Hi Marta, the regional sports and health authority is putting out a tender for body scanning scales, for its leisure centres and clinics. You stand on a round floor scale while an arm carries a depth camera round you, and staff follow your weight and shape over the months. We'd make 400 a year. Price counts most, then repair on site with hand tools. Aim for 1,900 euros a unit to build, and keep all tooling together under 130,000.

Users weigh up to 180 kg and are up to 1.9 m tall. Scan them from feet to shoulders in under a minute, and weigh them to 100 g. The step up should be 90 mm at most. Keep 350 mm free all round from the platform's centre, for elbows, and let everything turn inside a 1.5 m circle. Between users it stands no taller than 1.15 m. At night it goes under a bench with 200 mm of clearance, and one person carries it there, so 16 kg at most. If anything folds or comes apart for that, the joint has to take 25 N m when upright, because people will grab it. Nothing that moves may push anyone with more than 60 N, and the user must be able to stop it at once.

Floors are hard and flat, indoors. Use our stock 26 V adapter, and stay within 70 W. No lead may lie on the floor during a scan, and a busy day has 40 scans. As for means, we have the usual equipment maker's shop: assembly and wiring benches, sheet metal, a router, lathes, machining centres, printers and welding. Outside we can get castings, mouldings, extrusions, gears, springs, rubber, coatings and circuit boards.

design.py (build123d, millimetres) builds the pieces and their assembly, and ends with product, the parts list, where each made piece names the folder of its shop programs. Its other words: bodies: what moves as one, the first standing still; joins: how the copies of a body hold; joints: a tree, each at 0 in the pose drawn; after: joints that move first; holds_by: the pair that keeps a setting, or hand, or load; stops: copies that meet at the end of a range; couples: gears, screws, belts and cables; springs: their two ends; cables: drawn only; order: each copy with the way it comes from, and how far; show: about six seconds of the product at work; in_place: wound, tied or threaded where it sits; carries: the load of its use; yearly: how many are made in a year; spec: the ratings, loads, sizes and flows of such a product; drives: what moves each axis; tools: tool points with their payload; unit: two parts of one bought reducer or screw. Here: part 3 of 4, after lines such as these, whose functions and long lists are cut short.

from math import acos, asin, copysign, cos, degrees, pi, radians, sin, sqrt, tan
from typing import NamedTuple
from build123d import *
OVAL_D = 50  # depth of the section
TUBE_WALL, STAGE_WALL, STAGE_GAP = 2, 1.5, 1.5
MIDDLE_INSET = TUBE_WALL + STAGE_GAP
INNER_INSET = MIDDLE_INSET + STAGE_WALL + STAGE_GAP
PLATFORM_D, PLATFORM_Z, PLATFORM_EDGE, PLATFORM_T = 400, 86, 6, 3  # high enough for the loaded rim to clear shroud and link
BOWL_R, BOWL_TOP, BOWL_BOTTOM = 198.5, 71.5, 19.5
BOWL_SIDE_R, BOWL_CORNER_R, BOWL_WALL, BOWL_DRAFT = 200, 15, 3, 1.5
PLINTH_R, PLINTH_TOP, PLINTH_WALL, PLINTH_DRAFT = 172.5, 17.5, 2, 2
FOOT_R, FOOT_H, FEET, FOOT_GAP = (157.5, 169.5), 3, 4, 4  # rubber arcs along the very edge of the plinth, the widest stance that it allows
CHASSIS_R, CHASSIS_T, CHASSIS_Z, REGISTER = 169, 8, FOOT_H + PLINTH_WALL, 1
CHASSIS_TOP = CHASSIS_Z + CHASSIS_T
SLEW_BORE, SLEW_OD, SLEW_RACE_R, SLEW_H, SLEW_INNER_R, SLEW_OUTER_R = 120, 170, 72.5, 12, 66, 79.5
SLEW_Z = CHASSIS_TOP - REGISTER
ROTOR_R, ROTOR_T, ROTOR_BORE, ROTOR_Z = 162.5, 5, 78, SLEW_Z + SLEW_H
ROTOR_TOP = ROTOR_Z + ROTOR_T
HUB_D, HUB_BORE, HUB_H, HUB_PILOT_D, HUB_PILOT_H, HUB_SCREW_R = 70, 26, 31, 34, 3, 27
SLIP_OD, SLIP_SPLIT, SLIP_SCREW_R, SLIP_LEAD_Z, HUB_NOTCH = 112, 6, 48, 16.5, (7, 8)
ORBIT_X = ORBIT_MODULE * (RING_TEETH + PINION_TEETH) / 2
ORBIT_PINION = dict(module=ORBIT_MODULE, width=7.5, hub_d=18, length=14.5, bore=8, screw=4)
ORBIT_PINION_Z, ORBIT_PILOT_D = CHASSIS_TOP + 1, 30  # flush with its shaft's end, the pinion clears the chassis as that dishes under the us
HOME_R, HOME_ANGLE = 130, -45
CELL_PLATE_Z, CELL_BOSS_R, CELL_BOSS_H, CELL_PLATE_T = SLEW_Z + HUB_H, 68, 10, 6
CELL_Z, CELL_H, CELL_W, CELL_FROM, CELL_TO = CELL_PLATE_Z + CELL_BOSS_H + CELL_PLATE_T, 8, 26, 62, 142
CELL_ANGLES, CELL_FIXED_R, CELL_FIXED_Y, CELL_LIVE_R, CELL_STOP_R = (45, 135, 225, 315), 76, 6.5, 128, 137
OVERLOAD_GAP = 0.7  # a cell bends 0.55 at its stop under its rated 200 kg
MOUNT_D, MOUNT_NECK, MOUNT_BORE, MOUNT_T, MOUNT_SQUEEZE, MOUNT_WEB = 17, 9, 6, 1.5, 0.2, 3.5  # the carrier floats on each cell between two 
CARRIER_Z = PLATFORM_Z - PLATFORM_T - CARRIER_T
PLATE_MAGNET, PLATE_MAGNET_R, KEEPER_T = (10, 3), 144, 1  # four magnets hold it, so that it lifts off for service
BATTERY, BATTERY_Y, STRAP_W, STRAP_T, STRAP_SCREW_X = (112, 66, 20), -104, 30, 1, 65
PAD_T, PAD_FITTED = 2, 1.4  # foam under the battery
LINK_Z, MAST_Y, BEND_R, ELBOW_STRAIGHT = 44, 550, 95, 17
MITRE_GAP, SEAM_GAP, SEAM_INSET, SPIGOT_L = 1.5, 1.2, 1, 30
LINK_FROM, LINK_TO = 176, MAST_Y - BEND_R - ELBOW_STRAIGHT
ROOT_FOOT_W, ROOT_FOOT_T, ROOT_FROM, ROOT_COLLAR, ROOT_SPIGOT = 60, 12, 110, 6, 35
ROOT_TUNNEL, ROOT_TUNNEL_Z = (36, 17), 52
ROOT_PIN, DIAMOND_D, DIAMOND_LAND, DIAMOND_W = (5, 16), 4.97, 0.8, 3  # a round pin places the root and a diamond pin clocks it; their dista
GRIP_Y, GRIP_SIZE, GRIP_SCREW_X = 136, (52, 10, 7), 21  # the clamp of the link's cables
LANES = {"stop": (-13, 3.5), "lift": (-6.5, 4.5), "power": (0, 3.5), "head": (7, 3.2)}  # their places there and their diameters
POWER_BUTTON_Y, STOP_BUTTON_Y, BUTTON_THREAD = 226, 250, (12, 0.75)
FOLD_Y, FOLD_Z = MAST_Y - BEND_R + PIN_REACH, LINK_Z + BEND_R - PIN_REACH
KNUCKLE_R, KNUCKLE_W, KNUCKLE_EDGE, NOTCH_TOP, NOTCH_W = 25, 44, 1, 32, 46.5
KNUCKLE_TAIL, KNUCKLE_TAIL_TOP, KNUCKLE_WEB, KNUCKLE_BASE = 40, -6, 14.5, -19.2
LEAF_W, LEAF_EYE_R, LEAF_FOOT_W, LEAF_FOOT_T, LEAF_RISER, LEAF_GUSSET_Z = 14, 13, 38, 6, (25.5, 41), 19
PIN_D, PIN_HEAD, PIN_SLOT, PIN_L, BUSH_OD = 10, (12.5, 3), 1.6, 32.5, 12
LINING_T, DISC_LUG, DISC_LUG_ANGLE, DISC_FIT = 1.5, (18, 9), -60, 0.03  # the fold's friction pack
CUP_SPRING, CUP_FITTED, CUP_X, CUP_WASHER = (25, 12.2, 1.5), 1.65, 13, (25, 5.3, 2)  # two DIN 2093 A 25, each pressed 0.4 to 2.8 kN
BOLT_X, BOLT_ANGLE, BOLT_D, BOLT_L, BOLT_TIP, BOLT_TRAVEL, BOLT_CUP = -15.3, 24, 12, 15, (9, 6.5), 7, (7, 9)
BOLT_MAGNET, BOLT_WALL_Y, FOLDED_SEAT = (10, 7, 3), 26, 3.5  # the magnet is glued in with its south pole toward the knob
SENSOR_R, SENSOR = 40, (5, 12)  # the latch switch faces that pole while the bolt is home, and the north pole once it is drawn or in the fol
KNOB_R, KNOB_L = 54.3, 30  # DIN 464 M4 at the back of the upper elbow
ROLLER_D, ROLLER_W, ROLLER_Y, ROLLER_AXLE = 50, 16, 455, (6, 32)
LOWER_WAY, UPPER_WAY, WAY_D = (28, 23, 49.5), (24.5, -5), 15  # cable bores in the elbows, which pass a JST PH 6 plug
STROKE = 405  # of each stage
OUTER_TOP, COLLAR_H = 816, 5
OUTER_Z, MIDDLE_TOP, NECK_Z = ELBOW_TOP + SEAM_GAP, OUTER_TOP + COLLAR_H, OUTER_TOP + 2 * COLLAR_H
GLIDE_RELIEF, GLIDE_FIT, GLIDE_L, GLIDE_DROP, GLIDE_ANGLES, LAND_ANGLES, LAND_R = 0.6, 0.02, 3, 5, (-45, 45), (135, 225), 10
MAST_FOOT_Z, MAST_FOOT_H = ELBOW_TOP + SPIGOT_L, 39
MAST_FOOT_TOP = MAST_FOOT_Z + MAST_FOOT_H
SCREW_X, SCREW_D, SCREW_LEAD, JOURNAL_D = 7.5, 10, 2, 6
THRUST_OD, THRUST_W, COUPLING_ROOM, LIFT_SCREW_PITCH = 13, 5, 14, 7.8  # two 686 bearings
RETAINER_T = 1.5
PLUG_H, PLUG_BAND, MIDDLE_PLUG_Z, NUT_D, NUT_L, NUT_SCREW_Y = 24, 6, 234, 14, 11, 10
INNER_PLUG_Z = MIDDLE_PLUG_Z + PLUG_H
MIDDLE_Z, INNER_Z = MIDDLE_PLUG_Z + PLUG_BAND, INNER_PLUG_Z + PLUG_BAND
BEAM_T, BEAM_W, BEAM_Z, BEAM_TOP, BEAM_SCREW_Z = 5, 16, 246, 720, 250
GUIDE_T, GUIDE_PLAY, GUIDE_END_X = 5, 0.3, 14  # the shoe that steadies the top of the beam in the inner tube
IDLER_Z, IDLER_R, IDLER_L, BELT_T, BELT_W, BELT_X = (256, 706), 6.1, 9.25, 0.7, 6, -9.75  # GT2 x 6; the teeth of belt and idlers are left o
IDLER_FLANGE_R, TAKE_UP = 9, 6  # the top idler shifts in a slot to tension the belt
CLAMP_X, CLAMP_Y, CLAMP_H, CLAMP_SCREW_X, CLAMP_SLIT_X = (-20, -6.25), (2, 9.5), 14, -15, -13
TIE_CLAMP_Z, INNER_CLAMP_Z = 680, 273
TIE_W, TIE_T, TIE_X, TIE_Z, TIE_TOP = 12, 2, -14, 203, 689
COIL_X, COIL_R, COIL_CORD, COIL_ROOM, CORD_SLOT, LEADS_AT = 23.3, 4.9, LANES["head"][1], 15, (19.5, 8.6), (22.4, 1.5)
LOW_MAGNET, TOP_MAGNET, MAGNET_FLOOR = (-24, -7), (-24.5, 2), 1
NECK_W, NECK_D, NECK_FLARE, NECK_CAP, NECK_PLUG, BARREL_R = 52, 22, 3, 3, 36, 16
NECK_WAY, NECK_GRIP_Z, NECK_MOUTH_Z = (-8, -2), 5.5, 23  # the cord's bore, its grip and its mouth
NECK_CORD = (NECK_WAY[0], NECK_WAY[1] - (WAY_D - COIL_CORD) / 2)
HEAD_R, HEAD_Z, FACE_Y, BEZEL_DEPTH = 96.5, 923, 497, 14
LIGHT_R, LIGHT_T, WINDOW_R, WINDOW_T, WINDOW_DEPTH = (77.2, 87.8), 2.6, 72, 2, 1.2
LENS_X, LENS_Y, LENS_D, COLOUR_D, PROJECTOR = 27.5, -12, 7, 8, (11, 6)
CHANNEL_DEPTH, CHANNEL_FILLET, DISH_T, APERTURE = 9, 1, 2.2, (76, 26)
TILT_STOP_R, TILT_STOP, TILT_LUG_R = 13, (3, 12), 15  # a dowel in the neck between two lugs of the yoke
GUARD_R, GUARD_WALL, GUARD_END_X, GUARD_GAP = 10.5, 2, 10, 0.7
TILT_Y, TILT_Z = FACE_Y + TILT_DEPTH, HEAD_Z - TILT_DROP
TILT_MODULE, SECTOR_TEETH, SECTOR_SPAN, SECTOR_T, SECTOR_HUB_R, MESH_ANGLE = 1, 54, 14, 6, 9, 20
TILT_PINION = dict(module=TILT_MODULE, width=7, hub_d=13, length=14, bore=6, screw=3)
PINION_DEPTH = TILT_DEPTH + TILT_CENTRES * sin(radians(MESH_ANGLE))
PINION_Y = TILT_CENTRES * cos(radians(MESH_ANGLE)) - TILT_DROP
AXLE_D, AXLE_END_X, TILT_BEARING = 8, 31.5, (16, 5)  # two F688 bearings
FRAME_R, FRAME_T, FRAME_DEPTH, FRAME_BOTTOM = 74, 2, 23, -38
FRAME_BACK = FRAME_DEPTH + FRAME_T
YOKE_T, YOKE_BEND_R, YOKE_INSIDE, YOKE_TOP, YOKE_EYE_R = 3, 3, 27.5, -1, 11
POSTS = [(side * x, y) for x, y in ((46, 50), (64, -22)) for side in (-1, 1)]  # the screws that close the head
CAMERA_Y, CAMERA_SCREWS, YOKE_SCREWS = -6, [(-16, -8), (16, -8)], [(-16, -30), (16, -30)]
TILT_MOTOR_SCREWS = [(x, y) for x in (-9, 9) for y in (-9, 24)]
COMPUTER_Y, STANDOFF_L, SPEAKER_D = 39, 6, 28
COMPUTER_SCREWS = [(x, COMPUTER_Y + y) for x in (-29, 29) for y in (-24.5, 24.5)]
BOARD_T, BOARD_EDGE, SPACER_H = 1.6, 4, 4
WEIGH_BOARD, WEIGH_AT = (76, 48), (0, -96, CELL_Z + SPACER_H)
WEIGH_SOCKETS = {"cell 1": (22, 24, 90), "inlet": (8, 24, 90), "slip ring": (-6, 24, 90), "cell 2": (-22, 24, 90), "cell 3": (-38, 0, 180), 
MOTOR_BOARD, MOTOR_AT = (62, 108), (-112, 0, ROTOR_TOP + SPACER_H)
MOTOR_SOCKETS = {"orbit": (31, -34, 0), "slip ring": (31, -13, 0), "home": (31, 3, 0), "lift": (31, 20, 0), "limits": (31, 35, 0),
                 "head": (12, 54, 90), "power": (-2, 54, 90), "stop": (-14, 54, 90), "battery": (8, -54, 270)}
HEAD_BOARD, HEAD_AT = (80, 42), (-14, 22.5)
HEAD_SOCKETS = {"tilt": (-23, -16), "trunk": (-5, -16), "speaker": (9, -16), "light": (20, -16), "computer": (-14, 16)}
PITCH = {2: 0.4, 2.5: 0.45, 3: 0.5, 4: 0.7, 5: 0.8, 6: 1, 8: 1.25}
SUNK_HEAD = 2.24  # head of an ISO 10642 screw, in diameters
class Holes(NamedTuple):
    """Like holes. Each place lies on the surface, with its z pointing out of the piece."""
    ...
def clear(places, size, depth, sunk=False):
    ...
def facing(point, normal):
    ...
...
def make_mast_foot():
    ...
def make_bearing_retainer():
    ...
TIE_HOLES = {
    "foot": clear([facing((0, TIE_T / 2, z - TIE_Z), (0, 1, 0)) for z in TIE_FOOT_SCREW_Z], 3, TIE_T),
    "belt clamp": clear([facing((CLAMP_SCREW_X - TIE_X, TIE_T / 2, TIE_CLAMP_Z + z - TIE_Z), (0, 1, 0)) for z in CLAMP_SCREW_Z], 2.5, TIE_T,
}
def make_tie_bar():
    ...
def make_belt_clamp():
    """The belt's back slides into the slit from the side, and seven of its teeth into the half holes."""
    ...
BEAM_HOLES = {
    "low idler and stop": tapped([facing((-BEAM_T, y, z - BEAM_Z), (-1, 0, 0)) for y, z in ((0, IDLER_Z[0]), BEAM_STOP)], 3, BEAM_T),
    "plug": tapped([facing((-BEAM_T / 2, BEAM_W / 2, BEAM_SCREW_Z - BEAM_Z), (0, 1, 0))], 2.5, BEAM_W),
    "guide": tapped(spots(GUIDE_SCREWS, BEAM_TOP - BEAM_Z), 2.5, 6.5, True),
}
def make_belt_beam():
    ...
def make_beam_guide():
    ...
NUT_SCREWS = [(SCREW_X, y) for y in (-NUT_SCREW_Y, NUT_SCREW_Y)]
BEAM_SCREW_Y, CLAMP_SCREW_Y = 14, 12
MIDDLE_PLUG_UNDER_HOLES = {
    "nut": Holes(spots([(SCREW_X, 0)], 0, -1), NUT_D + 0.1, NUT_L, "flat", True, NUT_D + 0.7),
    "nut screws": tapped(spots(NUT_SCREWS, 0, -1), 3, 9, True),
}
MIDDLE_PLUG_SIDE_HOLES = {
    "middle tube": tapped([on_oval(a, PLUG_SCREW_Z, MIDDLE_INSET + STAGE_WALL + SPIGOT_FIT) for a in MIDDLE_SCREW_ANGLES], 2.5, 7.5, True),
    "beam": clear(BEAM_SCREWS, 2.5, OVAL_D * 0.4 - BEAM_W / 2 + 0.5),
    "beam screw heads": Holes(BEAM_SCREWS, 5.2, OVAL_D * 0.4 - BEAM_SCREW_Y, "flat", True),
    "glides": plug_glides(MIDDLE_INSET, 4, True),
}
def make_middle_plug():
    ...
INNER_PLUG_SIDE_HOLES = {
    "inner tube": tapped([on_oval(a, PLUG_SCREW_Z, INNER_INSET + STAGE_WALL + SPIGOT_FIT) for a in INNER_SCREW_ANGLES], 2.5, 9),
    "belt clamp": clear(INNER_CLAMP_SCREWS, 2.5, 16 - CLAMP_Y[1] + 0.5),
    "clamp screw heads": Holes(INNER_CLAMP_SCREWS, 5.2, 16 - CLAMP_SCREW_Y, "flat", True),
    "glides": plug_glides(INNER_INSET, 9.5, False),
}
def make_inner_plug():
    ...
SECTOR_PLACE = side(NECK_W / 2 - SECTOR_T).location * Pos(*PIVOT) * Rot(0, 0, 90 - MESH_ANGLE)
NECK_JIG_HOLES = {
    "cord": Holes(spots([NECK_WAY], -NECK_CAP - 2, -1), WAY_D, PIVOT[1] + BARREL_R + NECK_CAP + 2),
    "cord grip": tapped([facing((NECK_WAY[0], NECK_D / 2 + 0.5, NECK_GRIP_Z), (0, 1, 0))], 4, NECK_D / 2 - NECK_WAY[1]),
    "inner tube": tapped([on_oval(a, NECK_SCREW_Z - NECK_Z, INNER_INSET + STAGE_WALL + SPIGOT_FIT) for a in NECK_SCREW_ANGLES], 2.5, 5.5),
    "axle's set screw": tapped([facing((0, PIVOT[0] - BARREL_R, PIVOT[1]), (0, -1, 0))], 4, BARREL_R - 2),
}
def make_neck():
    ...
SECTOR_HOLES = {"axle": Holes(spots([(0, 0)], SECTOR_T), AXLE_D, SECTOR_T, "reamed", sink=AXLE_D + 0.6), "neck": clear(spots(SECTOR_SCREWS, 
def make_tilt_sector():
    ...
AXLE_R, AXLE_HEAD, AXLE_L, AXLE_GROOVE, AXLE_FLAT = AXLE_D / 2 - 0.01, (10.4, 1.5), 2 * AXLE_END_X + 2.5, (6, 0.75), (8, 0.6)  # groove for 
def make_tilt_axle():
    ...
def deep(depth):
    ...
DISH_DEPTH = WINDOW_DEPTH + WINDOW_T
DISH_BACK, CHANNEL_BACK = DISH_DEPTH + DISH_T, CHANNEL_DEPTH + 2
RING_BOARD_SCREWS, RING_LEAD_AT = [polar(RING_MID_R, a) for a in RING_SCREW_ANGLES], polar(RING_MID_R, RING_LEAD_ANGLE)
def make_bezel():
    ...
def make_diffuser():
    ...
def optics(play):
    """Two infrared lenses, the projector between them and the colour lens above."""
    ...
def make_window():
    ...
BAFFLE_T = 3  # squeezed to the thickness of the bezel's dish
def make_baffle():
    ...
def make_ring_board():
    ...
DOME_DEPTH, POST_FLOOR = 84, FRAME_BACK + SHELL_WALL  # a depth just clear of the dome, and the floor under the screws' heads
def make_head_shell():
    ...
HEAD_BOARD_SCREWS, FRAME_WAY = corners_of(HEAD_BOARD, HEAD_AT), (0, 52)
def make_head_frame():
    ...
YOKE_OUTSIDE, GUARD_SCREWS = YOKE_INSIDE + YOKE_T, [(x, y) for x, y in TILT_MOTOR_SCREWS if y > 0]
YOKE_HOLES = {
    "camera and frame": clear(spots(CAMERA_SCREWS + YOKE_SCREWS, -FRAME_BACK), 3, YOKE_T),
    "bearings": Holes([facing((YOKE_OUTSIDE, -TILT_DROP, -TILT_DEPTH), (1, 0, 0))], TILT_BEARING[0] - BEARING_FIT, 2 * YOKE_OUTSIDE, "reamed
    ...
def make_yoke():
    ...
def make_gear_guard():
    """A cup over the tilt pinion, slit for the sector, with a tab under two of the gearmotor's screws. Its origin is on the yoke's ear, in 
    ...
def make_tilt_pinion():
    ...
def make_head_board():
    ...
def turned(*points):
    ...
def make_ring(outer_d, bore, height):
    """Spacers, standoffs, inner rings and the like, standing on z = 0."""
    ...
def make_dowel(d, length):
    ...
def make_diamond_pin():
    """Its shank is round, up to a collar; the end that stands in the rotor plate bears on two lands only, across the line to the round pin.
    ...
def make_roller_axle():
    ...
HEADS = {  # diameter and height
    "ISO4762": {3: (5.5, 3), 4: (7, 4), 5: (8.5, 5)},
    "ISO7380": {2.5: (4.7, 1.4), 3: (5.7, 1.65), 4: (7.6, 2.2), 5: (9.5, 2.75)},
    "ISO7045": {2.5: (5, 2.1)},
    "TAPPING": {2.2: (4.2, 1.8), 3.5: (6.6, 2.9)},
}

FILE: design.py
def make_screw(standard, d, length):
    r, top = d / 2, 0
    if standard == "ISO10642":
        head = [(r, -0.62 * d), (SUNK_HEAD * r, 0)]
    elif standard == "ISO4026":
        head = [(r, 0)]
    else:
        across, top = HEADS[standard][d]
        crown = {"ISO4762": [(1, 0.9), (0.9, 1)], "ISO7380": [(1, 0.15), (0.88, 0.45), (0.68, 0.78), (0.44, 1)]}.get(standard, [(1, 0.5), (0.86, 0.8), (0.6, 1)])
        head = [(r, 0), (across / 2, 0), *[(across / 2 * i, top * j) for i, j in crown]]
    with BuildPart() as screw:
        revolve(half_section([(0, -length), (0.77 * r, -length), (r, 0.12 * d - length), *head, (0, top)]), Axis.Z)
        with BuildSketch(level(top)):
            RegularPolygon(0.3 * d, 6)
        extrude(amount=-0.35 * d, mode=Mode.SUBTRACT)
    return screw.part


def make_supply_socket():
    return turned((0, -13), (3.25, -13), (3.25, -8), (4, -8), (4, 0), (5, 0), (5, 2), (2.8, 2), (2.8, -7), (1, -7), (1, 0), (0, 0))


def make_slewing_ring(outer):
    r, low, high, mid = SLEW_RACE_R, 1, SLEW_H - 1, SLEW_H / 2
    with BuildPart() as ring:
        if outer:
            revolve(half_section([(r + 0.3, low), (SLEW_OD / 2, low), (SLEW_OD / 2, SLEW_H), (r + 0.3, SLEW_H), (r + 0.3, mid + 2), (r + 2.3, mid), (r + 0.3, mid - 2)]), Axis.Z)
            drill(Holes(spots(SLEW_OUTER_SCREWS, SLEW_H), 4, SLEW_H))
        else:
            revolve(half_section([(SLEW_BORE / 2, 0), (r - 0.3, 0), (r - 0.3, mid - 2.55), (r + 2.25, mid), (r - 0.3, mid + 2.55), (r - 0.3, high), (SLEW_BORE / 2, high)]), Axis.Z)
            drill(Holes(spots(SLEW_INNER_SCREWS, high), 4, high))
    return ring.part


SLIP_H = ROTOR_Z - CHASSIS_TOP


def make_slip_ring(rotor):
    low, high = (SLIP_SPLIT + 0.05, SLIP_H) if rotor else (0, SLIP_SPLIT)
    with BuildPart() as ring:
        revolve(sleeve(SLIP_OD, HUB_D + (4 if rotor else 0.4), low, high), Axis.Z)
        drill(Holes(spots(SLIP_SCREWS, high if rotor else low, 1 if rotor else -1), 3, 4.5))
    return ring.part


CELL_THREADS = [((CELL_FIXED_R, y, 0), (CELL_FIXED_R, y, CELL_H - 1)) for y in (-CELL_FIXED_Y, CELL_FIXED_Y)] + [((CELL_LIVE_R, 0, CELL_H), (CELL_LIVE_R, 0, 1))]


def make_load_cell():
    with BuildPart() as cell:
        with BuildSketch(Plane.XZ):
            Span((CELL_FROM, CELL_TO), (1, CELL_H - 1))
            Span((CELL_FROM, 89), (0, 1))
            Span((120, CELL_TO), (CELL_H - 1, CELL_H))
            with Locations((97, CELL_H / 2), (112, CELL_H / 2)):  # the gauged flexures
                Circle(1, mode=Mode.SUBTRACT)
        extrude(amount=CELL_W / 2, both=True)
        drill(Holes(spots([start[:2] for start, _ in CELL_THREADS], CELL_H), 5, CELL_H))
    return cell.part


MOUNT_L = 2 * MOUNT_T + MOUNT_WEB


def make_cell_mount():
    """A flanged bush, drawn as it is before the shoulder screw squeezes it."""
    flange, bore = MOUNT_T + MOUNT_SQUEEZE, MOUNT_BORE / 2
    return turned((bore, 0), (MOUNT_D / 2, 0), (MOUNT_D / 2, flange), (MOUNT_NECK / 2, flange), (MOUNT_NECK / 2, 2 * MOUNT_T), (bore, 2 * MOUNT_T))


def make_carrier_screw():
    with BuildPart() as screw:
        revolve(half_section([(0, -5), (2.5, -5), (2.5, 0), (MOUNT_BORE / 2, 0), (MOUNT_BORE / 2, MOUNT_L), (6.5, MOUNT_L), (6.5, MOUNT_L + 2.5), (0, MOUNT_L + 2.5)]), Axis.Z)
        with BuildSketch(level(MOUNT_L + 2.5)):
            RegularPolygon(1.5, 6, major_radius=False)
        extrude(amount=-2.5, mode=Mode.SUBTRACT)
    return screw.part


def make_flatted_shaft(d, inside, length):
    """A gearmotor's output; its flat faces +x."""
    with BuildPart() as shaft:
        revolve(half_section([(0, -inside), (d / 2 - 0.01, -inside), (d / 2 - 0.01, length - 0.3), (d / 2 - 0.3, length), (0, length)]), Axis.Z)
        with BuildSketch(level(length)):
            Span((d / 2 - 0.5, d), (-d, d))
        extrude(amount=2 - length, mode=Mode.SUBTRACT)
    return shaft.part


def make_orbit_gearmotor():
    with BuildPart() as motor:
        with BuildSketch():
            RectangleRounded(61, 52, 4)
        extrude(amount=3)
        with BuildSketch():
            RectangleRounded(43, 52, 6)
        extrude(amount=21)
        with BuildSketch(Plane.XZ.offset(-26)):
            with Locations((-10, 10.5)):
                Circle(9)
        extrude(amount=-3)
        with BuildSketch(Plane.XZ.offset(-29)):
            with Locations((-10, 8.5)):
                Circle(13.5)
        extrude(amount=-54)
        revolve(sleeve(ORBIT_PILOT_D, 20, -1.5, 0), Axis.Z)
        drill(clear(spots([(x - ORBIT_X, y) for x, y in ORBIT_MOTOR_SCREWS], 3), 4, 3), Holes(spots([(0, 0)], 0, -1), ORBIT_PINION["bore"], 14))
    return motor.part


HOME_REACH = ROTOR_TOP - CHASSIS_TOP - 2


def make_home_switch():
    with BuildPart() as switch:
        with BuildSketch():
            RegularPolygon(5.5, 6, major_radius=False)
        extrude(amount=6)
        with BuildSketch():
            Circle(4)
        extrude(amount=-HOME_REACH)
    return switch.part


def make_box(size, r=1):
    """Battery, antenna and Hall switches, standing on z = 0."""
    with BuildPart() as box:
        with BuildSketch():
            RectangleRounded(*size[:2], r)
        extrude(amount=size[2])
        if size[2] > 10:
            chamfer(rim(box, Axis.Z, -1), 1)
    return box.part


def make_button():
    return turned((0, -18), (5, -18), (5, -10), (6, -10), (6, 0), (7.5, 0), (7.5, 0.6), (6.8, 1.2), (4.8, 1.2), (4.8, 2), (0, 2))


def make_roller():
    with BuildPart() as roller:
        revolve(sleeve(ROLLER_D, 14, -ROLLER_W / 2, ROLLER_W / 2), Axis.Z)
        fillet(roller.edges().filter_by(GeomType.CIRCLE).filter_by(lambda e: e.radius > 10), 5)
    return roller.part


def make_disc_spring():
    """As fitted, with its inner edge on z = 0."""
    outer, inner, t = CUP_SPRING
    return turned((inner / 2, 0), (outer / 2, CUP_FITTED - t), (outer / 2, CUP_FITTED), (inner / 2, t))


def make_latch_knob():
    # The knurl is left off
    return turned((0, -KNOB_L), (2, -KNOB_L), (2, 0), (4, 0), (4, 6), (7.6, 6), (8, 6.4), (8, 9.1), (7.6, 9.5), (0, 9.5))


def make_lock_nut():
    with BuildPart() as nut:
        with BuildSketch():
            RegularPolygon(2.75, 6, major_radius=False)
        extrude(amount=2.4)
        revolve(half_section([(0, 2.4), (2.6, 2.4), (2.2, 4), (0, 4)]), Axis.Z)
        drill(Holes(spots([(0, 0)], 4), 3, 4))
    return nut.part


LIFT_MOTOR_L = 62


def make_lift_gearmotor():
    with BuildPart() as motor:
        revolve(half_section([(0, -LIFT_MOTOR_L), (13.5, -LIFT_MOTOR_L), (13.5, -22), (14, -22), (14, 0), (6.95, 0), (6.95, 2), (3, 2), (3, -10), (0, -10)]), Axis.Z)
        with BuildSketch(level(2 - LIFT_MOTOR_L)):  # socket of motor, encoder and limit switches
            Span((10, 18.5), (-8, -2.2))
        extrude(amount=8)
        drill(Holes(spots([(x - SCREW_X, y) for x, y in LIFT_MOTOR_SCREWS], 0), 3, 6))
    return motor.part


COUPLING_SCREWS = [facing((0, -5.5, z - MOTOR_WEB), (0, -1, 0)) for z in COUPLING_SCREW_Z]  # each on a flat, and in line with its key hole


def make_coupling():
    with BuildPart() as coupling:
        revolve(half_section([(3, 0), (6, 0), (6, 22), (4, 22), (4, 25), (3, 25)]), Axis.Z)
        drill(Holes([place * Pos(0, 0, 0.5) for place in COUPLING_SCREWS], 3, 4))
    return coupling.part


SCREW_L = INNER_PLUG_Z + STROKE - MAST_FOOT_TOP  # above the bearings


def make_lead_screw():
    # Screw and nut are plain at the thread's outside diameter
    r = JOURNAL_D / 2 - 0.005
    with BuildPart() as screw:
        revolve(half_section([(0, -24), (r - 0.3, -24), (r, -23.7), (r, 0), (3.75, 0), (3.75, 3), (SCREW_D / 2, 3), (SCREW_D / 2, SCREW_L), (2, SCREW_L), (2, SCREW_L - 8), (0, SCREW_L - 8)]), Axis.Z)
        with BuildSketch(level(COUPLING_SCREW_Z[1] - MAST_FOOT_H)):  # flat for the set screw
            Span((-JOURNAL_D, JOURNAL_D), (-JOURNAL_D, 0.5 - JOURNAL_D / 2))
        extrude(amount=2, both=True, mode=Mode.SUBTRACT)
    return screw.part


def make_lead_nut():
    with BuildPart() as nut:
        with BuildSketch():
            Circle(13.5)
            Rectangle(NUT_D + 1, 30, mode=Mode.INTERSECT)
        extrude(amount=-4)
        with BuildSketch():
            Circle(NUT_D / 2)
        extrude(amount=NUT_L - 0.5)
        drill(Holes(spots([(0, 0)], NUT_L), SCREW_D + 0.04, NUT_L + 4), clear(spots([(0, y) for _, y in NUT_SCREWS], 0), 3, 4))
    return nut.part


def make_tip_buffer():
    return turned((0, -6), (2, -6), (2, 0), (6.5, 0), (6, 5), (0, 5))


def make_idler():
    return turned((2.55, 0.25), (IDLER_FLANGE_R, 0.25), (IDLER_FLANGE_R, 1.25), (IDLER_R, 1.25), (IDLER_R, 8), (IDLER_FLANGE_R, 8), (IDLER_FLANGE_R, 9), (2.55, 9))


def make_belt():
    with BuildPart() as belt:
        with BuildSketch(side(BELT_X)):
            with Locations((0, (IDLER_Z[1] - IDLER_Z[0]) / 2)):
                SlotCenterToCenter(IDLER_Z[1] - IDLER_Z[0], 2 * (IDLER_R + BELT_T), rotation=90)
                SlotCenterToCenter(IDLER_Z[1] - IDLER_Z[0], 2 * IDLER_R, rotation=90, mode=Mode.SUBTRACT)
        extrude(amount=BELT_W / 2, both=True)
    return belt.part


def make_flanged_outer_ring():
    r, width = TILT_BEARING[0] / 2, TILT_BEARING[1]
    return turned((5.35, 0.3), (6.8, 0.3), (6.8, 0), (r, 0), (r, width - 1), (r + 1, width - 1), (r + 1, width), (6.8, width), (6.8, width - 0.3), (5.35, width - 0.3))


def make_e_clip():
    with BuildPart() as clip:
        with BuildSketch():
            Circle(6)
            Circle(AXLE_GROOVE[0] / 2, mode=Mode.SUBTRACT)
            Polygon((0, -2.3), (7, -4), (7, 4), (0, 2.3), align=None, mode=Mode.SUBTRACT)
        extrude(amount=0.7)
    return clip.part


def make_tilt_gearmotor():
    with BuildPart() as motor:
        with BuildSketch():
            Span((-16, 16), (-15, 31), 3)
        extrude(amount=-22)
        with BuildSketch(Plane.XZ.offset(-31)):
            with Locations((0, -12.3)):
                Circle(12.2)
        extrude(amount=-41)
        drill(Holes(spots(TILT_MOTOR_SCREWS, 0), 3, 7), Holes(spots([(0, 0)], 0), TILT_PINION["bore"], 14))
    return motor.part

def make_camera():
    with BuildPart() as camera:
        with BuildSketch(deep(DISH_BACK)):
            with Locations((0, CAMERA_Y)):
                RectangleRounded(90, 28, 6)
        extrude(amount=DISH_BACK - FRAME_DEPTH)
        extrude(deep(DISH_BACK) * optics(0), DISH_BACK - WINDOW_DEPTH - 0.3, dir=(0, 0, 1))
        drill(Holes(spots([(-LENS_X, LENS_Y), (LENS_X, LENS_Y), (0, 0)], -WINDOW_DEPTH), 3.5, 1.2), Holes(spots(CAMERA_SCREWS, -FRAME_DEPTH, -1), 3, 7))
    return camera.part


def make_computer():
    with BuildPart() as computer:
        with BuildSketch():
            with Locations((0, COMPUTER_Y)):
                RectangleRounded(65, 56, 3)
            with Locations(*COMPUTER_SCREWS):
                Circle(1.4, mode=Mode.SUBTRACT)
        extrude(amount=1.4)
        with BuildSketch(level(1.4)):  # heat sink, radio and sockets
            Span((-18, 6), (COMPUTER_Y - 12, COMPUTER_Y + 12))
            Span((12, 28), (COMPUTER_Y - 8, COMPUTER_Y + 8))
            Span((-12, 12), (COMPUTER_Y - 27, COMPUTER_Y - 22))
        extrude(amount=6)
    return computer.part


def make_speaker():
    return turned((0, 0), (SPEAKER_D / 2, 0), (SPEAKER_D / 2, 3), (8, 5), (8, 7), (0, 7))


# ================================================================ places
def at(z, x=0, y=0):
    return Pos(x, y, z)


def in_mast(z, x=0, y=0):
    return Pos(x, MAST_Y + y, z)


def seats(place, holes, lift=0):
    return [place * spot * Pos(0, 0, lift) for spot in holes.places]


ELBOW = Pos(0, FOLD_Y, FOLD_Z)
HINGE = ELBOW * MITRE
HEAD = Location((0, FACE_Y, HEAD_Z), (90, 0, 0))
NECK = in_mast(NECK_Z)
ALONG_X, AGAINST_X, OVER = Plane.YZ.location, Plane(origin=(0, 0, 0), x_dir=(0, 1, 0), z_dir=(-1, 0, 0)).location, Rot(180, 0, 0)
TILT_PIN = Pos(0, TILT_Y, TILT_Z)
TILT_MOTOR = HEAD * Plane(origin=(YOKE_OUTSIDE, PINION_Y, -PINION_DEPTH), x_dir=(0, 0, 1), z_dir=(-1, 0, 0)).location
TILT_SHAFT = TILT_MOTOR * Rot(0, 0, MESH_ANGLE - 90)
TILT_PINION_PLACE = TILT_SHAFT * Pos(0, 0, YOKE_T + 1)
ORBIT_PINION_PLACE = at(ORBIT_PINION_Z, ORBIT_X)
HEAD_BOARD_PLACE = HEAD * Pos(*HEAD_AT, -FRAME_DEPTH - STANDOFF_L) * Rot(0, 180, 0)
IDLERS = [in_mast(z, -BEAM_T) * AGAINST_X for z in IDLER_Z]
BUFFER_AT, LIMIT_SWITCH = [(-30, 3), (22, -13)], (4, 3, 7)
TOP_LIMIT = (TIE_X - TIE_W / 2 + 2, CLAMP_Y[1] - 1.5, INNER_PLUG_Z + STROKE + 1.5)
ANTENNA_AT, SPEAKER_DEPTH = (0, -48), 77.7
GUARD_PLACE, CLAMP_PLACE = TILT_MOTOR * Pos(0, 0, YOKE_T), at(ROTOR_TOP + ROOT_FOOT_T, 0, GRIP_Y)
COUPLING_PLACE, CELL_TOP, PACK_END = in_mast(MAST_FOOT_Z + MOTOR_WEB, SCREW_X), CELL_Z + CELL_H, CUP_X + 2 * CUP_FITTED
BOLT_WAY, SPRING_R = Plane(HINGE * on_bolt(0)).z_dir, KNUCKLE_R + BOLT_L - BOLT_CUP[1]
FOOT_GRIP_L, NECK_GRIP_L = 12, 16


def on_pin(x, way=ALONG_X):
    return ELBOW * Pos(x, 0, 0) * way


def glides(z, inset):
    return [in_mast(0) * on_oval(a, z, inset) for a in GLIDE_ANGLES]


# Set screws, and the screws in metal on arm, mast and head, carry a nylon locking patch
FASTENERS = {  # standard, size, length, places
    "Chassis screw": ("ISO10642", 5, 16, seats(at(CHASSIS_Z), CHASSIS_UNDER_HOLES["hub"])),
    "Inner race screw": ("ISO10642", 4, 16, seats(at(CHASSIS_Z), CHASSIS_UNDER_HOLES["slewing ring"])),
    "Stator screw": ("ISO10642", 3, 12, seats(at(CHASSIS_Z), CHASSIS_UNDER_HOLES["slip ring"])),
    "Ring gear screw": ("ISO10642", 3, 14, seats(at(CHASSIS_TOP), RING_GEAR_HOLES["chassis"])),
    "Plinth screw": ("ISO7380", 4, 8, spots(PLINTH_SCREWS, FOOT_H, -1)),
    "Hub screw": ("ISO10642", 5, 25, seats(at(CELL_PLATE_Z), CELL_PLATE_HOLES["hub"])),
    "Cell screw": ("ISO10642", 5, 12, seats(at(CELL_PLATE_Z), CELL_PLATE_HOLES["cells"])),
    "Overload stop": ("ISO4026", 5, 6, spots(CELL_STOPS, CELL_Z + 1 - OVERLOAD_GAP - 6, -1)),
    "Weighing board screw": ("ISO7380", 3, 10, spots(corners_of(WEIGH_BOARD, WEIGH_AT), WEIGH_AT[2] + BOARD_T)),
    "Outer race screw": ("ISO10642", 4, 14, seats(at(ROTOR_Z), ROTOR_HOLES["slewing ring"])),
    "Fork screw": ("ISO4762", 4, 25, spots(FORK_SCREWS, ROTOR_TOP + ROOT_FOOT_T)),
    "Slip ring screw": ("ISO10642", 3, 8, seats(at(ROTOR_Z), ROTOR_HOLES["slip ring"])),
    "Root screw": ("ISO10642", 6, 16, seats(at(ROTOR_Z), ROTOR_HOLES["link root"])),
    "Cable clamp screw": ("ISO7380", 3, 14, spots(GRIP_SCREWS, ROTOR_TOP + ROOT_FOOT_T + GRIP_SIZE[2])),
    "Shroud screw": ("ISO7380", 4, 8, spots(BOWL_SCREWS, ROTOR_TOP + BOWL_WALL)),
    "Orbit motor screw": ("ISO4762", 4, 8, spots(ORBIT_MOTOR_SCREWS, ROTOR_TOP + 3)),
    "Orbit pinion screw": ("ISO4026", 4, 5, seats(ORBIT_PINION_PLACE, pinion_holes(**ORBIT_PINION)["set screw"], -0.5)),
    "Strap screw": ("ISO7380", 4, 6, spots(STRAP_SCREWS, ROTOR_TOP + STRAP_T)),
    "Motor board screw": ("ISO7380", 3, 10, spots(corners_of(MOTOR_BOARD, MOTOR_AT), MOTOR_AT[2] + BOARD_T)),
    "Link screw": ("ISO10642", 4, 8, seats(ALONG_LINK, LINK_HOLES["root and elbow"])),
    "Roller screw": ("ISO4026", 3, 3, seats(ELBOW, LOWER_JIG_HOLES["roller axle"])),
    "Upright stop": ("ISO4026", 4, 6, seats(ELBOW, LOWER_MITRE_HOLES["upright stops"], MITRE_GAP)),
    "Knuckle screw": ("ISO4762", 5, 30, [HINGE * spot for spot in spots(KNUCKLE_SCREWS, KNUCKLE_TAIL_TOP)]),
    "Knuckle front screw": ("ISO4762", 5, 16, seats(HINGE, KNUCKLE_TOP_HOLES["front screw"])),
    "Fold screw": ("ISO7380", 5, 16, [on_pin(PACK_END + CUP_WASHER[2])]),
    "Leaf screw": ("ISO10642", 4, 12, seats(HINGE, LEAF_JIG_HOLES["elbow"])),
    "Mast screw": ("ISO10642", 4, 8, seats(in_mast(OUTER_Z), OUTER_HOLES["elbow and foot"])[:4]),
    "Mast foot screw": ("ISO10642", 4, 8, seats(in_mast(OUTER_Z), OUTER_HOLES["elbow and foot"])[4:]),
    "Lift motor screw": ("ISO4762", 3, 8, [in_mast(MAST_FOOT_Z + MOTOR_WEB, *spot) for spot in LIFT_MOTOR_SCREWS]),
    "Coupling screw": ("ISO4026", 3, 3, [COUPLING_PLACE * place for place in COUPLING_SCREWS]),
    "Foot cord grip": ("ISO4026", 4, FOOT_GRIP_L, [in_mast(MAST_FOOT_Z + MAST_FOOT_H / 2) * facing((COIL_X + COIL_R, COIL_CORD / 2 + FOOT_GRIP_L, 0), (0, 1, 0))]),
    "Outer collar glide": ("ISO4026", 3, GLIDE_L, glides(OUTER_TOP - GLIDE_DROP, MIDDLE_INSET - GLIDE_FIT - GLIDE_L)),
    "Middle collar glide": ("ISO4026", 3, GLIDE_L, glides(MIDDLE_TOP - GLIDE_DROP, INNER_INSET - GLIDE_FIT - GLIDE_L)),
    "Middle plug glide": ("ISO4026", 3, GLIDE_L, glides(MIDDLE_PLUG_Z + PLUG_BAND / 2, MIDDLE_INSET - STAGE_GAP + 4 * GLIDE_FIT)),
    "Inner plug glide": ("ISO4026", 3, GLIDE_L, glides(INNER_PLUG_Z + PLUG_BAND / 2, INNER_INSET - STAGE_GAP + 4 * GLIDE_FIT)),
    "Retainer screw": ("ISO7380", 3, 6, seats(in_mast(MAST_FOOT_Z), MAST_FOOT_TOP_HOLES["retainer"], RETAINER_T)),
    "Tie bar screw": ("ISO7380", 3, 8, seats(in_mast(MAST_FOOT_Z), MAST_FOOT_JIG_HOLES["tie bar"], TIE_T)),
    "Tie clamp screw": ("ISO10642", 2.5, 8, seats(in_mast(TIE_Z, TIE_X, CLAMP_Y[1] + TIE_T / 2), TIE_HOLES["belt clamp"])),
    "Nut screw": ("ISO7380", 3, 10, seats(in_mast(MIDDLE_PLUG_Z), MIDDLE_PLUG_UNDER_HOLES["nut screws"], 4)),
    "Beam screw": ("ISO7380", 2.5, 12, seats(in_mast(MIDDLE_PLUG_Z), MIDDLE_PLUG_SIDE_HOLES["beam"], BEAM_SCREW_Y - OVAL_D * 0.4)),
    "Idler screw": ("ISO7380", 3, 14, [IDLERS[0] * Pos(0, 0, IDLER_L)]),
    "Take-up screw": ("ISO7380", 3, 20, [IDLERS[1] * Pos(0, 0, IDLER_L)]),
    "Guide screw": ("ISO7380", 2.5, 10, seats(in_mast(BEAM_Z), BEAM_HOLES["guide"], GUIDE_T)),
    "Stage stop": ("ISO4762", 3, 5, seats(in_mast(BEAM_Z), BEAM_HOLES["low idler and stop"])[1:]),
    "Middle plug screw": ("ISO10642", 2.5, 8, seats(in_mast(MIDDLE_Z), MIDDLE_HOLES["plug"])),
    "Inner clamp screw": ("ISO7380", 2.5, 8, seats(in_mast(INNER_PLUG_Z), INNER_PLUG_SIDE_HOLES["belt clamp"], CLAMP_SCREW_Y - 16)),
    "Inner plug screw": ("ISO10642", 2.5, 8, seats(in_mast(INNER_Z), INNER_HOLES["plug"])),
    "Neck screw": ("ISO10642", 2.5, 6, seats(in_mast(INNER_Z), INNER_HOLES["neck"])),
    "Neck cord grip": ("ISO4026", 4, NECK_GRIP_L, [NECK * facing((NECK_CORD[0], NECK_CORD[1] + COIL_CORD / 2 + NECK_GRIP_L, NECK_GRIP_Z), (0, 1, 0))]),
    "Sector screw": ("ISO10642", 3, 12, seats(NECK * SECTOR_PLACE, SECTOR_HOLES["neck"])),
    "Axle screw": ("ISO4026", 4, 10, seats(NECK, NECK_JIG_HOLES["axle's set screw"], 10 + AXLE_D / 2 - AXLE_FLAT[1] - BARREL_R)),
    "Yoke screw": ("ISO7380", 3, 8, [HEAD * spot for spot in spots(YOKE_SCREWS, -FRAME_BACK - YOKE_T, -1)]),
    "Camera screw": ("ISO7380", 3, 10, [HEAD * spot for spot in spots(CAMERA_SCREWS, -FRAME_BACK - YOKE_T, -1)]),
    "Tilt motor screw": ("ISO10642", 3, 8, seats(HEAD, YOKE_HOLES["gearmotor"])),
    "Guard screw": ("ISO7380", 3, 10, [GUARD_PLACE * spot for spot in spots(GUARD_SCREWS, GUARD_WALL)]),
    "Tilt pinion screw": ("ISO4026", 3, 4, seats(TILT_PINION_PLACE, pinion_holes(**TILT_PINION)["set screw"])),
    "Computer screw": ("ISO7045", 2.5, 5, [HEAD * spot for spot in spots(COMPUTER_SCREWS, STANDOFF_L + 1.4 - FRAME_BACK)]),
    "Head board screw": ("ISO7380", 3, 6, [HEAD_BOARD_PLACE * spot for spot in spots(corners_of(HEAD_BOARD), BOARD_T)]),
    "Ring board screw": ("TAPPING", 2.2, 6.5, [HEAD * spot for spot in spots(RING_BOARD_SCREWS, BOARD_T - CHANNEL_DEPTH)]),
    "Shell screw": ("TAPPING", 3.5, 13, [HEAD * spot for spot in spots(POSTS, -POST_FLOOR, -1)]),
}


def copies(places, piece):
    return [place * piece for place in places]


def fastened(name):
    *kind, places = FASTENERS[name]
    return copies(places, make_screw(*kind))


if __name__ == "__main__":
    assembly = Compound(children=[
        at(CHASSIS_Z) * make_chassis(),  # Chassis-1
        at(FOOT_H) * make_plinth(),  # Plinth-1
        *copies([Rot(0, 0, k * 360 / FEET) for k in range(FEET)], make_foot()),  # Foot
        at(FOOT_H) * INLET * make_supply_socket(),  # Supply socket-1
        at(FOOT_H) * INLET * Pos(0, 0, -PLINTH_WALL - 2.08) * make_ring(11, 8, 2),  # Socket nut-1
        at(SLEW_Z) * make_hub(),  # Hub-1
        at(SLEW_Z) * make_slewing_ring(False),  # Slewing inner ring-1
        at(SLEW_Z) * make_slewing_ring(True),  # Slewing outer ring-1
        at(CHASSIS_TOP) * make_slip_ring(False),  # Slip ring stator-1
        at(CHASSIS_TOP) * make_slip_ring(True),  # Slip ring rotor-1
        at(CHASSIS_TOP) * make_ring_gear(),  # Ring gear-1
        at(CHASSIS_TOP - 3, *polar(HOME_R, HOME_ANGLE)) * make_ring(6, 0, 3),  # Home magnet-1
        at(CELL_PLATE_Z) * make_cell_plate(),  # Cell plate-1
        *copies([at(CELL_Z) * Rot(0, 0, angle) for angle in CELL_ANGLES], make_load_cell()),  # Load cell
        Pos(WEIGH_AT) * make_weighing_board(),  # Weighing board-1
        *copies(spots(corners_of(WEIGH_BOARD, WEIGH_AT), CELL_Z), make_ring(6, 3.2, SPACER_H)),  # Weighing board spacer
        at(CARRIER_Z) * make_carrier(),  # Carrier-1
        *copies(spots(CELL_LIVE_SCREWS, CELL_TOP), make_cell_mount()),  # Lower cell mount
        *copies(spots(CELL_LIVE_SCREWS, CELL_TOP + MOUNT_L, -1), make_cell_mount()),  # Upper cell mount
        *copies(spots(CELL_LIVE_SCREWS, CELL_TOP), make_carrier_screw()),  # Carrier screw
        *copies(spots(PLATE_MAGNETS, PLATFORM_Z - PLATFORM_T - MAGNET_SEAT), make_ring(PLATE_MAGNET[0], 0, PLATE_MAGNET[1])),  # Plate magnet
        *copies(spots(PLATE_MAGNETS, PLATFORM_Z - PLATFORM_T, -1), make_ring(PLATE_MAGNET[0] - 1, 0, KEEPER_T)),  # Keeper
        at(PLATFORM_Z - PLATFORM_EDGE) * make_top_plate(),  # Top plate-1
        *fastened("Chassis screw"),  # Chassis screw
        *fastened("Inner race screw"),  # Inner race screw
        *fastened("Stator screw"),  # Stator screw
        *fastened("Ring gear screw"),  # Ring gear screw
        *fastened("Plinth screw"),  # Plinth screw
        *fastened("Hub screw"),  # Hub screw
        *fastened("Cell screw"),  # Cell screw
        *fastened("Overload stop"),  # Overload stop
        *fastened("Weighing board screw"),  # Weighing board screw

        at(ROTOR_Z) * make_rotor_plate(),  # Rotor plate-1
        at(BOWL_BOTTOM) * make_shroud(),  # Shroud-1
        at(ROTOR_TOP, ORBIT_X) * make_orbit_gearmotor(),  # Orbit gearmotor-1
        at(ROTOR_TOP, ORBIT_X) * OVER * make_flatted_shaft(ORBIT_PINION["bore"], 14, 15),  # Orbit motor shaft-1
        ORBIT_PINION_PLACE * make_orbit_pinion(),  # Orbit pinion-1
        at(ROTOR_TOP, *polar(HOME_R, HOME_ANGLE)) * make_home_switch(),  # Home switch-1
        Pos(MOTOR_AT) * make_motor_board(),  # Motor board-1
        *copies(spots(corners_of(MOTOR_BOARD, MOTOR_AT), ROTOR_TOP), make_ring(6, 3.2, SPACER_H)),  # Motor board spacer
        at(ROTOR_TOP, 0, BATTERY_Y) * make_box((*BATTERY[:2], PAD_T), 6),  # Battery pad-1
        at(ROTOR_TOP + PAD_FITTED, 0, BATTERY_Y) * make_box(BATTERY, 6),  # Battery-1
        at(ROTOR_TOP, 0, BATTERY_Y) * make_battery_strap(),  # Battery strap-1
        ALONG_LINK * make_link_root(),  # Link root-1
        at(ROTOR_Z, *ROOT_DOWELS[0]) * make_dowel(*ROOT_PIN),  # Root dowel-1
        at(ROTOR_Z, *ROOT_DOWELS[1]) * make_diamond_pin(),  # Root diamond pin-1
        CLAMP_PLACE * make_cable_clamp(),  # Cable clamp-1
        ALONG_LINK * make_link_tube(),  # Link tube-1
        at(LINK_Z + OVAL_D / 2, 0, STOP_BUTTON_Y) * make_button(),  # Stop button-1
        at(LINK_Z + OVAL_D / 2, 0, POWER_BUTTON_Y) * make_button(),  # Power button-1
        ELBOW * make_lower_elbow(),  # Lower elbow-1
        Location((0, ROLLER_Y, ROLLER_D / 2), (90, 0, 0)) * make_roller(),  # Roller-1
        Location((0, ROLLER_Y + ROLLER_W / 2 + 0.9, ROLLER_D / 2), (90, 0, 0)) * make_ring(13.9, ROLLER_AXLE[0], ROLLER_W + 1.8),  # Roller hub-1
        Location((0, ROLLER_Y - ROLLER_AXLE[1] / 2, ROLLER_D / 2), (-90, 0, 0)) * make_roller_axle(),  # Roller axle-1
        HINGE * make_knuckle(),  # Knuckle-1
        HINGE * make_friction_disc(),  # Friction disc-1
        on_pin(PIN_SEAT_X) * make_fold_pin(),  # Fold pin-1
        *copies([on_pin(CUP_X), on_pin(PACK_END, AGAINST_X)], make_disc_spring()),  # Disc spring
        on_pin(PACK_END) * make_ring(*CUP_WASHER),  # Fold washer-1
        *fastened("Outer race screw"),  # Outer race screw
        *fastened("Fork screw"),  # Fork screw
        *fastened("Slip ring screw"),  # Slip ring screw
        *fastened("Root screw"),  # Root screw
        *fastened("Cable clamp screw"),  # Cable clamp screw
        *fastened("Shroud screw"),  # Shroud screw
        *fastened("Orbit motor screw"),  # Orbit motor screw
        *fastened("Orbit pinion screw"),  # Orbit pinion screw
        *fastened("Strap screw"),  # Strap screw
        *fastened("Motor board screw"),  # Motor board screw
        *fastened("Link screw"),  # Link screw
        *fastened("Roller screw"),  # Roller screw
        *fastened("Upright stop"),  # Upright stop
        *fastened("Knuckle screw"),  # Knuckle screw
        *fastened("Knuckle front screw"),  # Knuckle front screw
        *fastened("Fold screw"),  # Fold screw

        ELBOW * make_upper_elbow(),  # Upper elbow-1
        HINGE * make_leaf(),  # Leaf-1
        on_pin(-LEAF_W / 2) * make_ring(BUSH_OD, PIN_D + 0.03, LEAF_W),  # Fold bush-1
        *copies([on_pin(-LEAF_W / 2, AGAINST_X), on_pin(LEAF_W / 2)], make_ring(2 * LEAF_EYE_R, PIN_D + 0.5, LINING_T)),  # Friction washer
        HINGE * on_bolt(KNUCKLE_R) * make_latch_bolt(),  # Latch bolt-1
        HINGE * on_bolt(KNUCKLE_R + BOLT_L - BOLT_HOLES["magnet"].depth) * make_ring(*BOLT_MAGNET),  # Latch magnet-1
        HINGE * on_bolt(SPRING_R) * make_latch_spring(),  # Latch spring-1
        HINGE * on_bolt(KNOB_R) * make_latch_knob(),  # Latch knob-1
        HINGE * Pos(-LEAF_W / 2, *polar(SENSOR_R, BOLT_ANGLE)) * ALONG_X * make_ring(SENSOR[0], 0, SENSOR[1]),  # Latch switch-1
        in_mast(OUTER_Z) * make_outer_tube(),  # Outer tube-1

        in_mast(OUTER_TOP) * make_outer_collar(),  # Outer collar-1
        in_mast(MAST_FOOT_Z) * make_mast_foot(),  # Mast foot-1
        in_mast(MAST_FOOT_Z, SCREW_X) * make_lift_gearmotor(),  # Lift gearmotor-1
        in_mast(MAST_FOOT_Z, SCREW_X) * Rot(0, 0, -90) * make_flatted_shaft(JOURNAL_D, 10, 13.5),  # Lift motor shaft-1
        COUPLING_PLACE * make_coupling(),  # Coupling-1
        *copies([in_mast(MAST_FOOT_TOP - k * THRUST_W, SCREW_X) for k in (2, 1)], make_ring(THRUST_OD, 8.6, THRUST_W)),  # Thrust outer ring
        *copies([in_mast(MAST_FOOT_TOP - k * THRUST_W, SCREW_X) for k in (2, 1)], make_ring(8.2, JOURNAL_D, THRUST_W)),  # Thrust inner ring
        in_mast(MAST_FOOT_TOP) * make_bearing_retainer(),  # Bearing retainer-1
        in_mast(MAST_FOOT_TOP, SCREW_X) * make_lead_screw(),  # Lead screw-1
        in_mast(MAST_FOOT_TOP + SCREW_L, SCREW_X) * make_tip_buffer(),  # Tip buffer-1
        *copies([in_mast(MAST_FOOT_TOP, *spot) for spot in BUFFER_AT], make_ring(8, 0, MIDDLE_PLUG_Z - MAST_FOOT_TOP)),  # Foot buffer
        *copies([in_mast(MAST_FOOT_TOP, *LOW_MAGNET), in_mast(TOP_LIMIT[2], *TOP_LIMIT[:2])], make_box(LIMIT_SWITCH, 0.3)),  # Limit switch
        in_mast(TIE_Z, TIE_X, CLAMP_Y[1] + TIE_T / 2) * make_tie_bar(),  # Tie bar-1
        *copies([in_mast(TIE_CLAMP_Z), in_mast(INNER_CLAMP_Z) * OVER], make_belt_clamp()),  # Belt clamp
        *fastened("Leaf screw"),  # Leaf screw
        *fastened("Mast screw"),  # Mast screw
        *fastened("Mast foot screw"),  # Mast foot screw
        *fastened("Lift motor screw"),  # Lift motor screw
        *fastened("Coupling screw"),  # Coupling screw
        *fastened("Foot cord grip"),  # Foot cord grip
        *fastened("Retainer screw"),  # Retainer screw
        *fastened("Tie bar screw"),  # Tie bar screw
        *fastened("Tie clamp screw"),  # Tie clamp screw
        *fastened("Outer collar glide"),  # Outer collar glide

        in_mast(MIDDLE_PLUG_Z) * make_middle_plug(),  # Middle plug-1
        in_mast(MIDDLE_PLUG_Z, SCREW_X) * make_lead_nut(),  # Lead nut-1
        *copies([in_mast(MIDDLE_PLUG_Z + MAGNET_FLOOR, *LOW_MAGNET), in_mast(INNER_PLUG_Z - 3, *TOP_MAGNET)], make_ring(6, 0, 3)),  # Limit magnet
        in_mast(MIDDLE_Z) * make_middle_tube(),  # Middle tube-1
        in_mast(MIDDLE_TOP) * make_middle_collar(),  # Middle collar-1
        in_mast(BEAM_Z) * make_belt_beam(),  # Belt beam-1
        in_mast(BEAM_TOP) * make_beam_guide(),  # Beam guide-1
        *copies(IDLERS, make_idler()),  # Idler
        *copies(IDLERS, make_ring(5, 3, IDLER_L)),  # Idler hub
        in_mast(IDLER_Z[1]) * ALONG_X * make_lock_nut(),  # Take-up nut-1
        in_mast(IDLER_Z[0]) * make_belt(),  # Belt-1
        *fastened("Nut screw"),  # Nut screw
        *fastened("Beam screw"),  # Beam screw
        *fastened("Idler screw"),  # Idler screw
        *fastened("Take-up screw"),  # Take-up screw
        *fastened("Guide screw"),  # Guide screw
        *fastened("Stage stop"),  # Stage stop
        *fastened("Middle plug screw"),  # Middle plug screw
        *fastened("Middle plug glide"),  # Middle plug glide
        *fastened("Middle collar glide"),  # Middle collar glide

        in_mast(INNER_PLUG_Z) * make_inner_plug(),  # Inner plug-1
        in_mast(INNER_Z) * make_inner_tube(),  # Inner tube-1
        NECK * make_neck(),  # Neck-1
        NECK * SECTOR_PLACE * make_tilt_sector(),  # Tilt sector-1
        TILT_PIN * Pos(-YOKE_OUTSIDE, -TILT_STOP_R, 0) * ALONG_X * make_dowel(*TILT_STOP),  # Tilt stop-1
        TILT_PIN * Pos(-AXLE_END_X, 0, 0) * ALONG_X * make_tilt_axle(),  # Tilt axle-1
        TILT_PIN * Pos(AXLE_END_X, 0, 0) * ALONG_X * make_e_clip(),  # Axle clip-1
        *copies([TILT_PIN * way * Pos(0, 0, AXLE_END_X - TILT_BEARING[1]) for way in (ALONG_X, AGAINST_X)], make_ring(10.6, AXLE_D, TILT_BEARING[1])),  # Tilt inner ring
        *fastened("Inner clamp screw"),  # Inner clamp screw
        *fastened("Inner plug screw"),  # Inner plug screw
        *fastened("Inner plug glide"),  # Inner plug glide
        *fastened("Neck screw"),  # Neck screw
        *fastened("Neck cord grip"),  # Neck cord grip
        *fastened("Sector screw"),  # Sector screw
        *fastened("Axle screw"),  # Axle screw

        *copies([TILT_PIN * way * Pos(0, 0, AXLE_END_X - TILT_BEARING[1]) for way in (ALONG_X, AGAINST_X)], make_flanged_outer_ring()),  # Tilt outer ring
        HEAD * make_yoke(),  # Yoke-1
        HEAD * at(-FRAME_BACK) * make_head_frame(),  # Head frame-1
        *copies([HEAD * spot for spot in spots(YOKE_SCREWS, -FRAME_DEPTH)], turned((1.5, -0.9), (2.1, -0.9), (2.1, 0), (3.15, 0), (3.15, 1.5), (1.5, 1.5))),  # Clinch nut
        *copies([HEAD * spot for spot in spots(COMPUTER_SCREWS, -FRAME_BACK)], make_ring(4.2, 2.5, STANDOFF_L)),  # Computer standoff
        *copies([HEAD * spot for spot in spots(HEAD_BOARD_SCREWS, -FRAME_DEPTH, -1)], make_ring(4.2, 3, STANDOFF_L)),  # Head board standoff
        TILT_MOTOR * make_tilt_gearmotor(),  # Tilt gearmotor-1
        TILT_SHAFT * make_flatted_shaft(TILT_PINION["bore"], 14, 18),  # Tilt motor shaft-1
        TILT_PINION_PLACE * make_tilt_pinion(),  # Tilt pinion-1
        GUARD_PLACE * make_gear_guard(),  # Gear guard-1
        HEAD * make_camera(),  # Camera-1
        HEAD * at(STANDOFF_L - FRAME_BACK) * make_computer(),  # Computer-1
        HEAD_BOARD_PLACE * make_head_board(),  # Head board-1
        HEAD * make_bezel(),  # Bezel-1
        HEAD * at(-CHANNEL_DEPTH) * make_ring_board(),  # Ring board-1
        HEAD * make_diffuser(),  # Diffuser-1
        HEAD * at(-DISH_DEPTH) * make_window(),  # Window-1
        HEAD * at(-DISH_DEPTH - BAFFLE_T) * make_baffle(),  # Baffle-1
        HEAD * at(-DISH_BACK - 0.6, *ANTENNA_AT) * make_box((40, 8, 0.6)),  # Antenna-1
        HEAD * make_head_shell(),  # Head shell-1
        HEAD * at(-SPEAKER_DEPTH) * make_speaker(),  # Speaker-1
        *fastened("Yoke screw"),  # Yoke screw
        *fastened("Camera screw"),  # Camera screw
        *fastened("Tilt motor screw"),  # Tilt motor screw
        *fastened("Guard screw"),  # Guard screw
        *fastened("Tilt pinion screw"),  # Tilt pinion screw
        *fastened("Computer screw"),  # Computer screw
        *fastened("Head board screw"),  # Head board screw
        *fastened("Ring board screw"),  # Ring board screw
        *fastened("Shell screw"),  # Shell screw
    ])


# ================================================================ the product
COUNTS = {name: len(row[3]) for name, row in FASTENERS.items()}
COUNTS |= {"Foot": FEET} | dict.fromkeys(("Plate magnet", "Keeper", "Load cell", "Lower cell mount", "Upper cell mount", "Carrier screw", "Weighing board spacer", "Motor board spacer",
                                          "Computer standoff", "Head board standoff"), 4)
COUNTS |= dict.fromkeys(("Friction washer", "Disc spring", "Thrust outer ring", "Thrust inner ring", "Foot buffer", "Limit switch", "Belt clamp", "Limit magnet", "Idler", "Idler hub",
                         "Tilt inner ring", "Tilt outer ring", "Clinch nut"), 2)
X, Y, Z = Vector(1, 0, 0), Vector(0, 1, 0), Vector(0, 0, 1)
OFF_MITRE = Plane(MITRE).z_dir
BODY_PAINT, BODY_PLASTIC, BODY_ANODISED = "#45444a paint", "#45444a plastic", "#45444a anodised"
AL, EXTRUDED, SHEET_AL, ACETAL = "aluminium 6061-T6", "aluminium 6063-T6", "aluminium 5052-H32", "acetal (POM)"


def every(*names):
    """All copies of these pieces; a name with its number stands for that copy alone."""
    return [copy for name in names for copy in ([name] if name[-1].isdigit() else [f"{name}-{k + 1}" for k in range(COUNTS.get(name, 1))])]


def joined(name, other, how):
    return [[copy, every(other)[0], how] for copy in every(name)]


def point(place, x=0, y=0, z=0):
    return [round(v, 3) for v in (place * Pos(x, y, z)).position]


def thread(d, start, end, male=False, pitch=0):
    return {"male": male, "d": d, "pitch": pitch or PITCH[d], "from": list(start), "to": list(end)}


def threads(d, points, z0, z1):
    return [thread(d, (x, y, z0), (x, y, z1)) for x, y in points]


def put(names, way, travel=40):
    return [{"put": every(*names.split(", ")), "from": list(way), "travel": travel}]


def put_along(names, *moves):
    return [{"put": every(*names.split(", ")), "path": [list(move) for move in moves]}]


def first(names):
    return [{"put": every(*names.split(", "))}]


def driven(name):
    """The steps that drive a set of screws, each along its own axis."""
    ways = {}
    for copy, place in zip(every(name), FASTENERS[name][3]):
        ways.setdefault(tuple(round(v, 4) for v in Plane(place).z_dir), []).append(copy)
    return [{"put": screws, "from": list(way), "travel": FASTENERS[name][2] + 8} for way, screws in ways.items()]


def group(name, steps, way, travel):
    return [{"group": name, "steps": steps}, {"put": ["@" + name], "from": list(way), "travel": travel}]


def route(d, *stretches):
    """Points and headings of a cable through corners, each stretch a body and its corners; bends have a radius of 3 d or more."""
    corners = [(body, Vector(corner)) for body, *some in stretches for corner in some]
    ways = [(b - a).normalized() for (_, a), (_, b) in zip(corners, corners[1:])]
    through = [(*corners[0], ways[0])]
    for (body, corner), before, after in zip(corners[1:], ways, ways[1:]):
        back = 3.1 * d * tan(radians(before.get_angle(after)) / 2)
        through += [(body, corner - before * back, before), (body, corner + after * back, after)] if back > 0.1 else [(body, corner, after)]
    through.append((*corners[-1], ways[-1]))
    return [[body, [round(v, 2) for v in spot], [round(v, 3) for v in way]] for body, spot, way in through]


def cable(d, *stretches):
    return {"d": d, "finish": "black rubber", "through": route(d, *stretches)}


def socket(board_at, sockets, name, out=0):
    x, y, angle = sockets[name]
    return Vector(board_at) + Vector(x, y, BOARD_T + 2.5) + Vector(polar(out, angle))


def weigh(name, out):
    return [socket(WEIGH_AT, WEIGH_SOCKETS, name, out), socket(WEIGH_AT, WEIGH_SOCKETS, name)]


def motor(name, out):
    return [socket(MOTOR_AT, MOTOR_SOCKETS, name), socket(MOTOR_AT, MOTOR_SOCKETS, name, out)]


def head(name, out):
    return [point(HEAD_BOARD_PLACE, *HEAD_SOCKETS[name], BOARD_T + z) for z in (out, 3)]


def in_head(*corners):
    return [point(HEAD, x, y, -depth) for x, y, depth in corners]


def up_mast(*corners):
    return [(x, MAST_Y + y, z) for x, y, z in corners]


def clamped(name):
    """A cable's way over the root's foot, under the clamp and through the root's tunnel."""
    x, d = LANES[name]
    return [(x, y, ROTOR_TOP + ROOT_FOOT_T + d / 2) for y in (GRIP_Y - 12, GRIP_Y + 10)] + [(0.9 * x, y, ROOT_TUNNEL_Z - 3) for y in (LINK_FROM - 10, LINK_FROM + ROOT_SPIGOT)]


LIFT_SLEEVE = [(-40, 48, 37), *[(LANES["lift"][0], y, z) for y, z in ((54, 37), (80, 37), (104, 43.5))]]  # from here on the leads of the lift harness's two plugs share one sleeve
LOOP_Y = (292, 348)  # in the link, both cables to the mast are set in a few retractile turns, which give the 26 mm that the fold takes and draw them back


def to_mast(name, start, centre, turns, x, *beyond):
    """A cable from the motor board through clamp, turns and lower elbow to the mitre, where it lies at x, and on up the mast."""
    d, way, (u, z) = LANES[name][1], copysign(1, centre), LOWER_WAY[1:]
    r, count = 3.2 * d, round(4 * turns)
    pitch = (LOOP_Y[1] - LOOP_Y[0]) / count
    loop = [(Vector(centre + way * r * sin(k * pi / 2), LOOP_Y[0] + k * pitch, LINK_Z - r * cos(k * pi / 2)), Vector(way * cos(k * pi / 2), pitch / (r * pi / 2), sin(k * pi / 2))) for k in range(count + 1)]
    (head_of_loop, _), (tail_of_loop, _), knee = loop[0], loop[-1], (z - FOLD_Z) * sqrt(2) + u
    before = route(d, ("arm", *start, *clamped(name), head_of_loop - Vector(way * r, 42, 0), head_of_loop - Vector(way * r, 0, 0), head_of_loop))
    after = route(d, ("arm", tail_of_loop, tail_of_loop + Vector(r, 0, 0), tail_of_loop + Vector(r, 20, 0), (x, LINK_TO - SPIGOT_L - 6, z), point(HINGE, x, u, knee), point(HINGE, x, u, -4)), ("mast", *beyond))
    return {"d": d, "finish": "black rubber", "through": before[:-1] + [["arm", [round(v, 2) for v in spot], [round(v, 3) for v in heading.normalized()]] for spot, heading in loop[1:-1]] + after[1:]}


COIL_Z, COIL_TURNS = (236, 740), 96
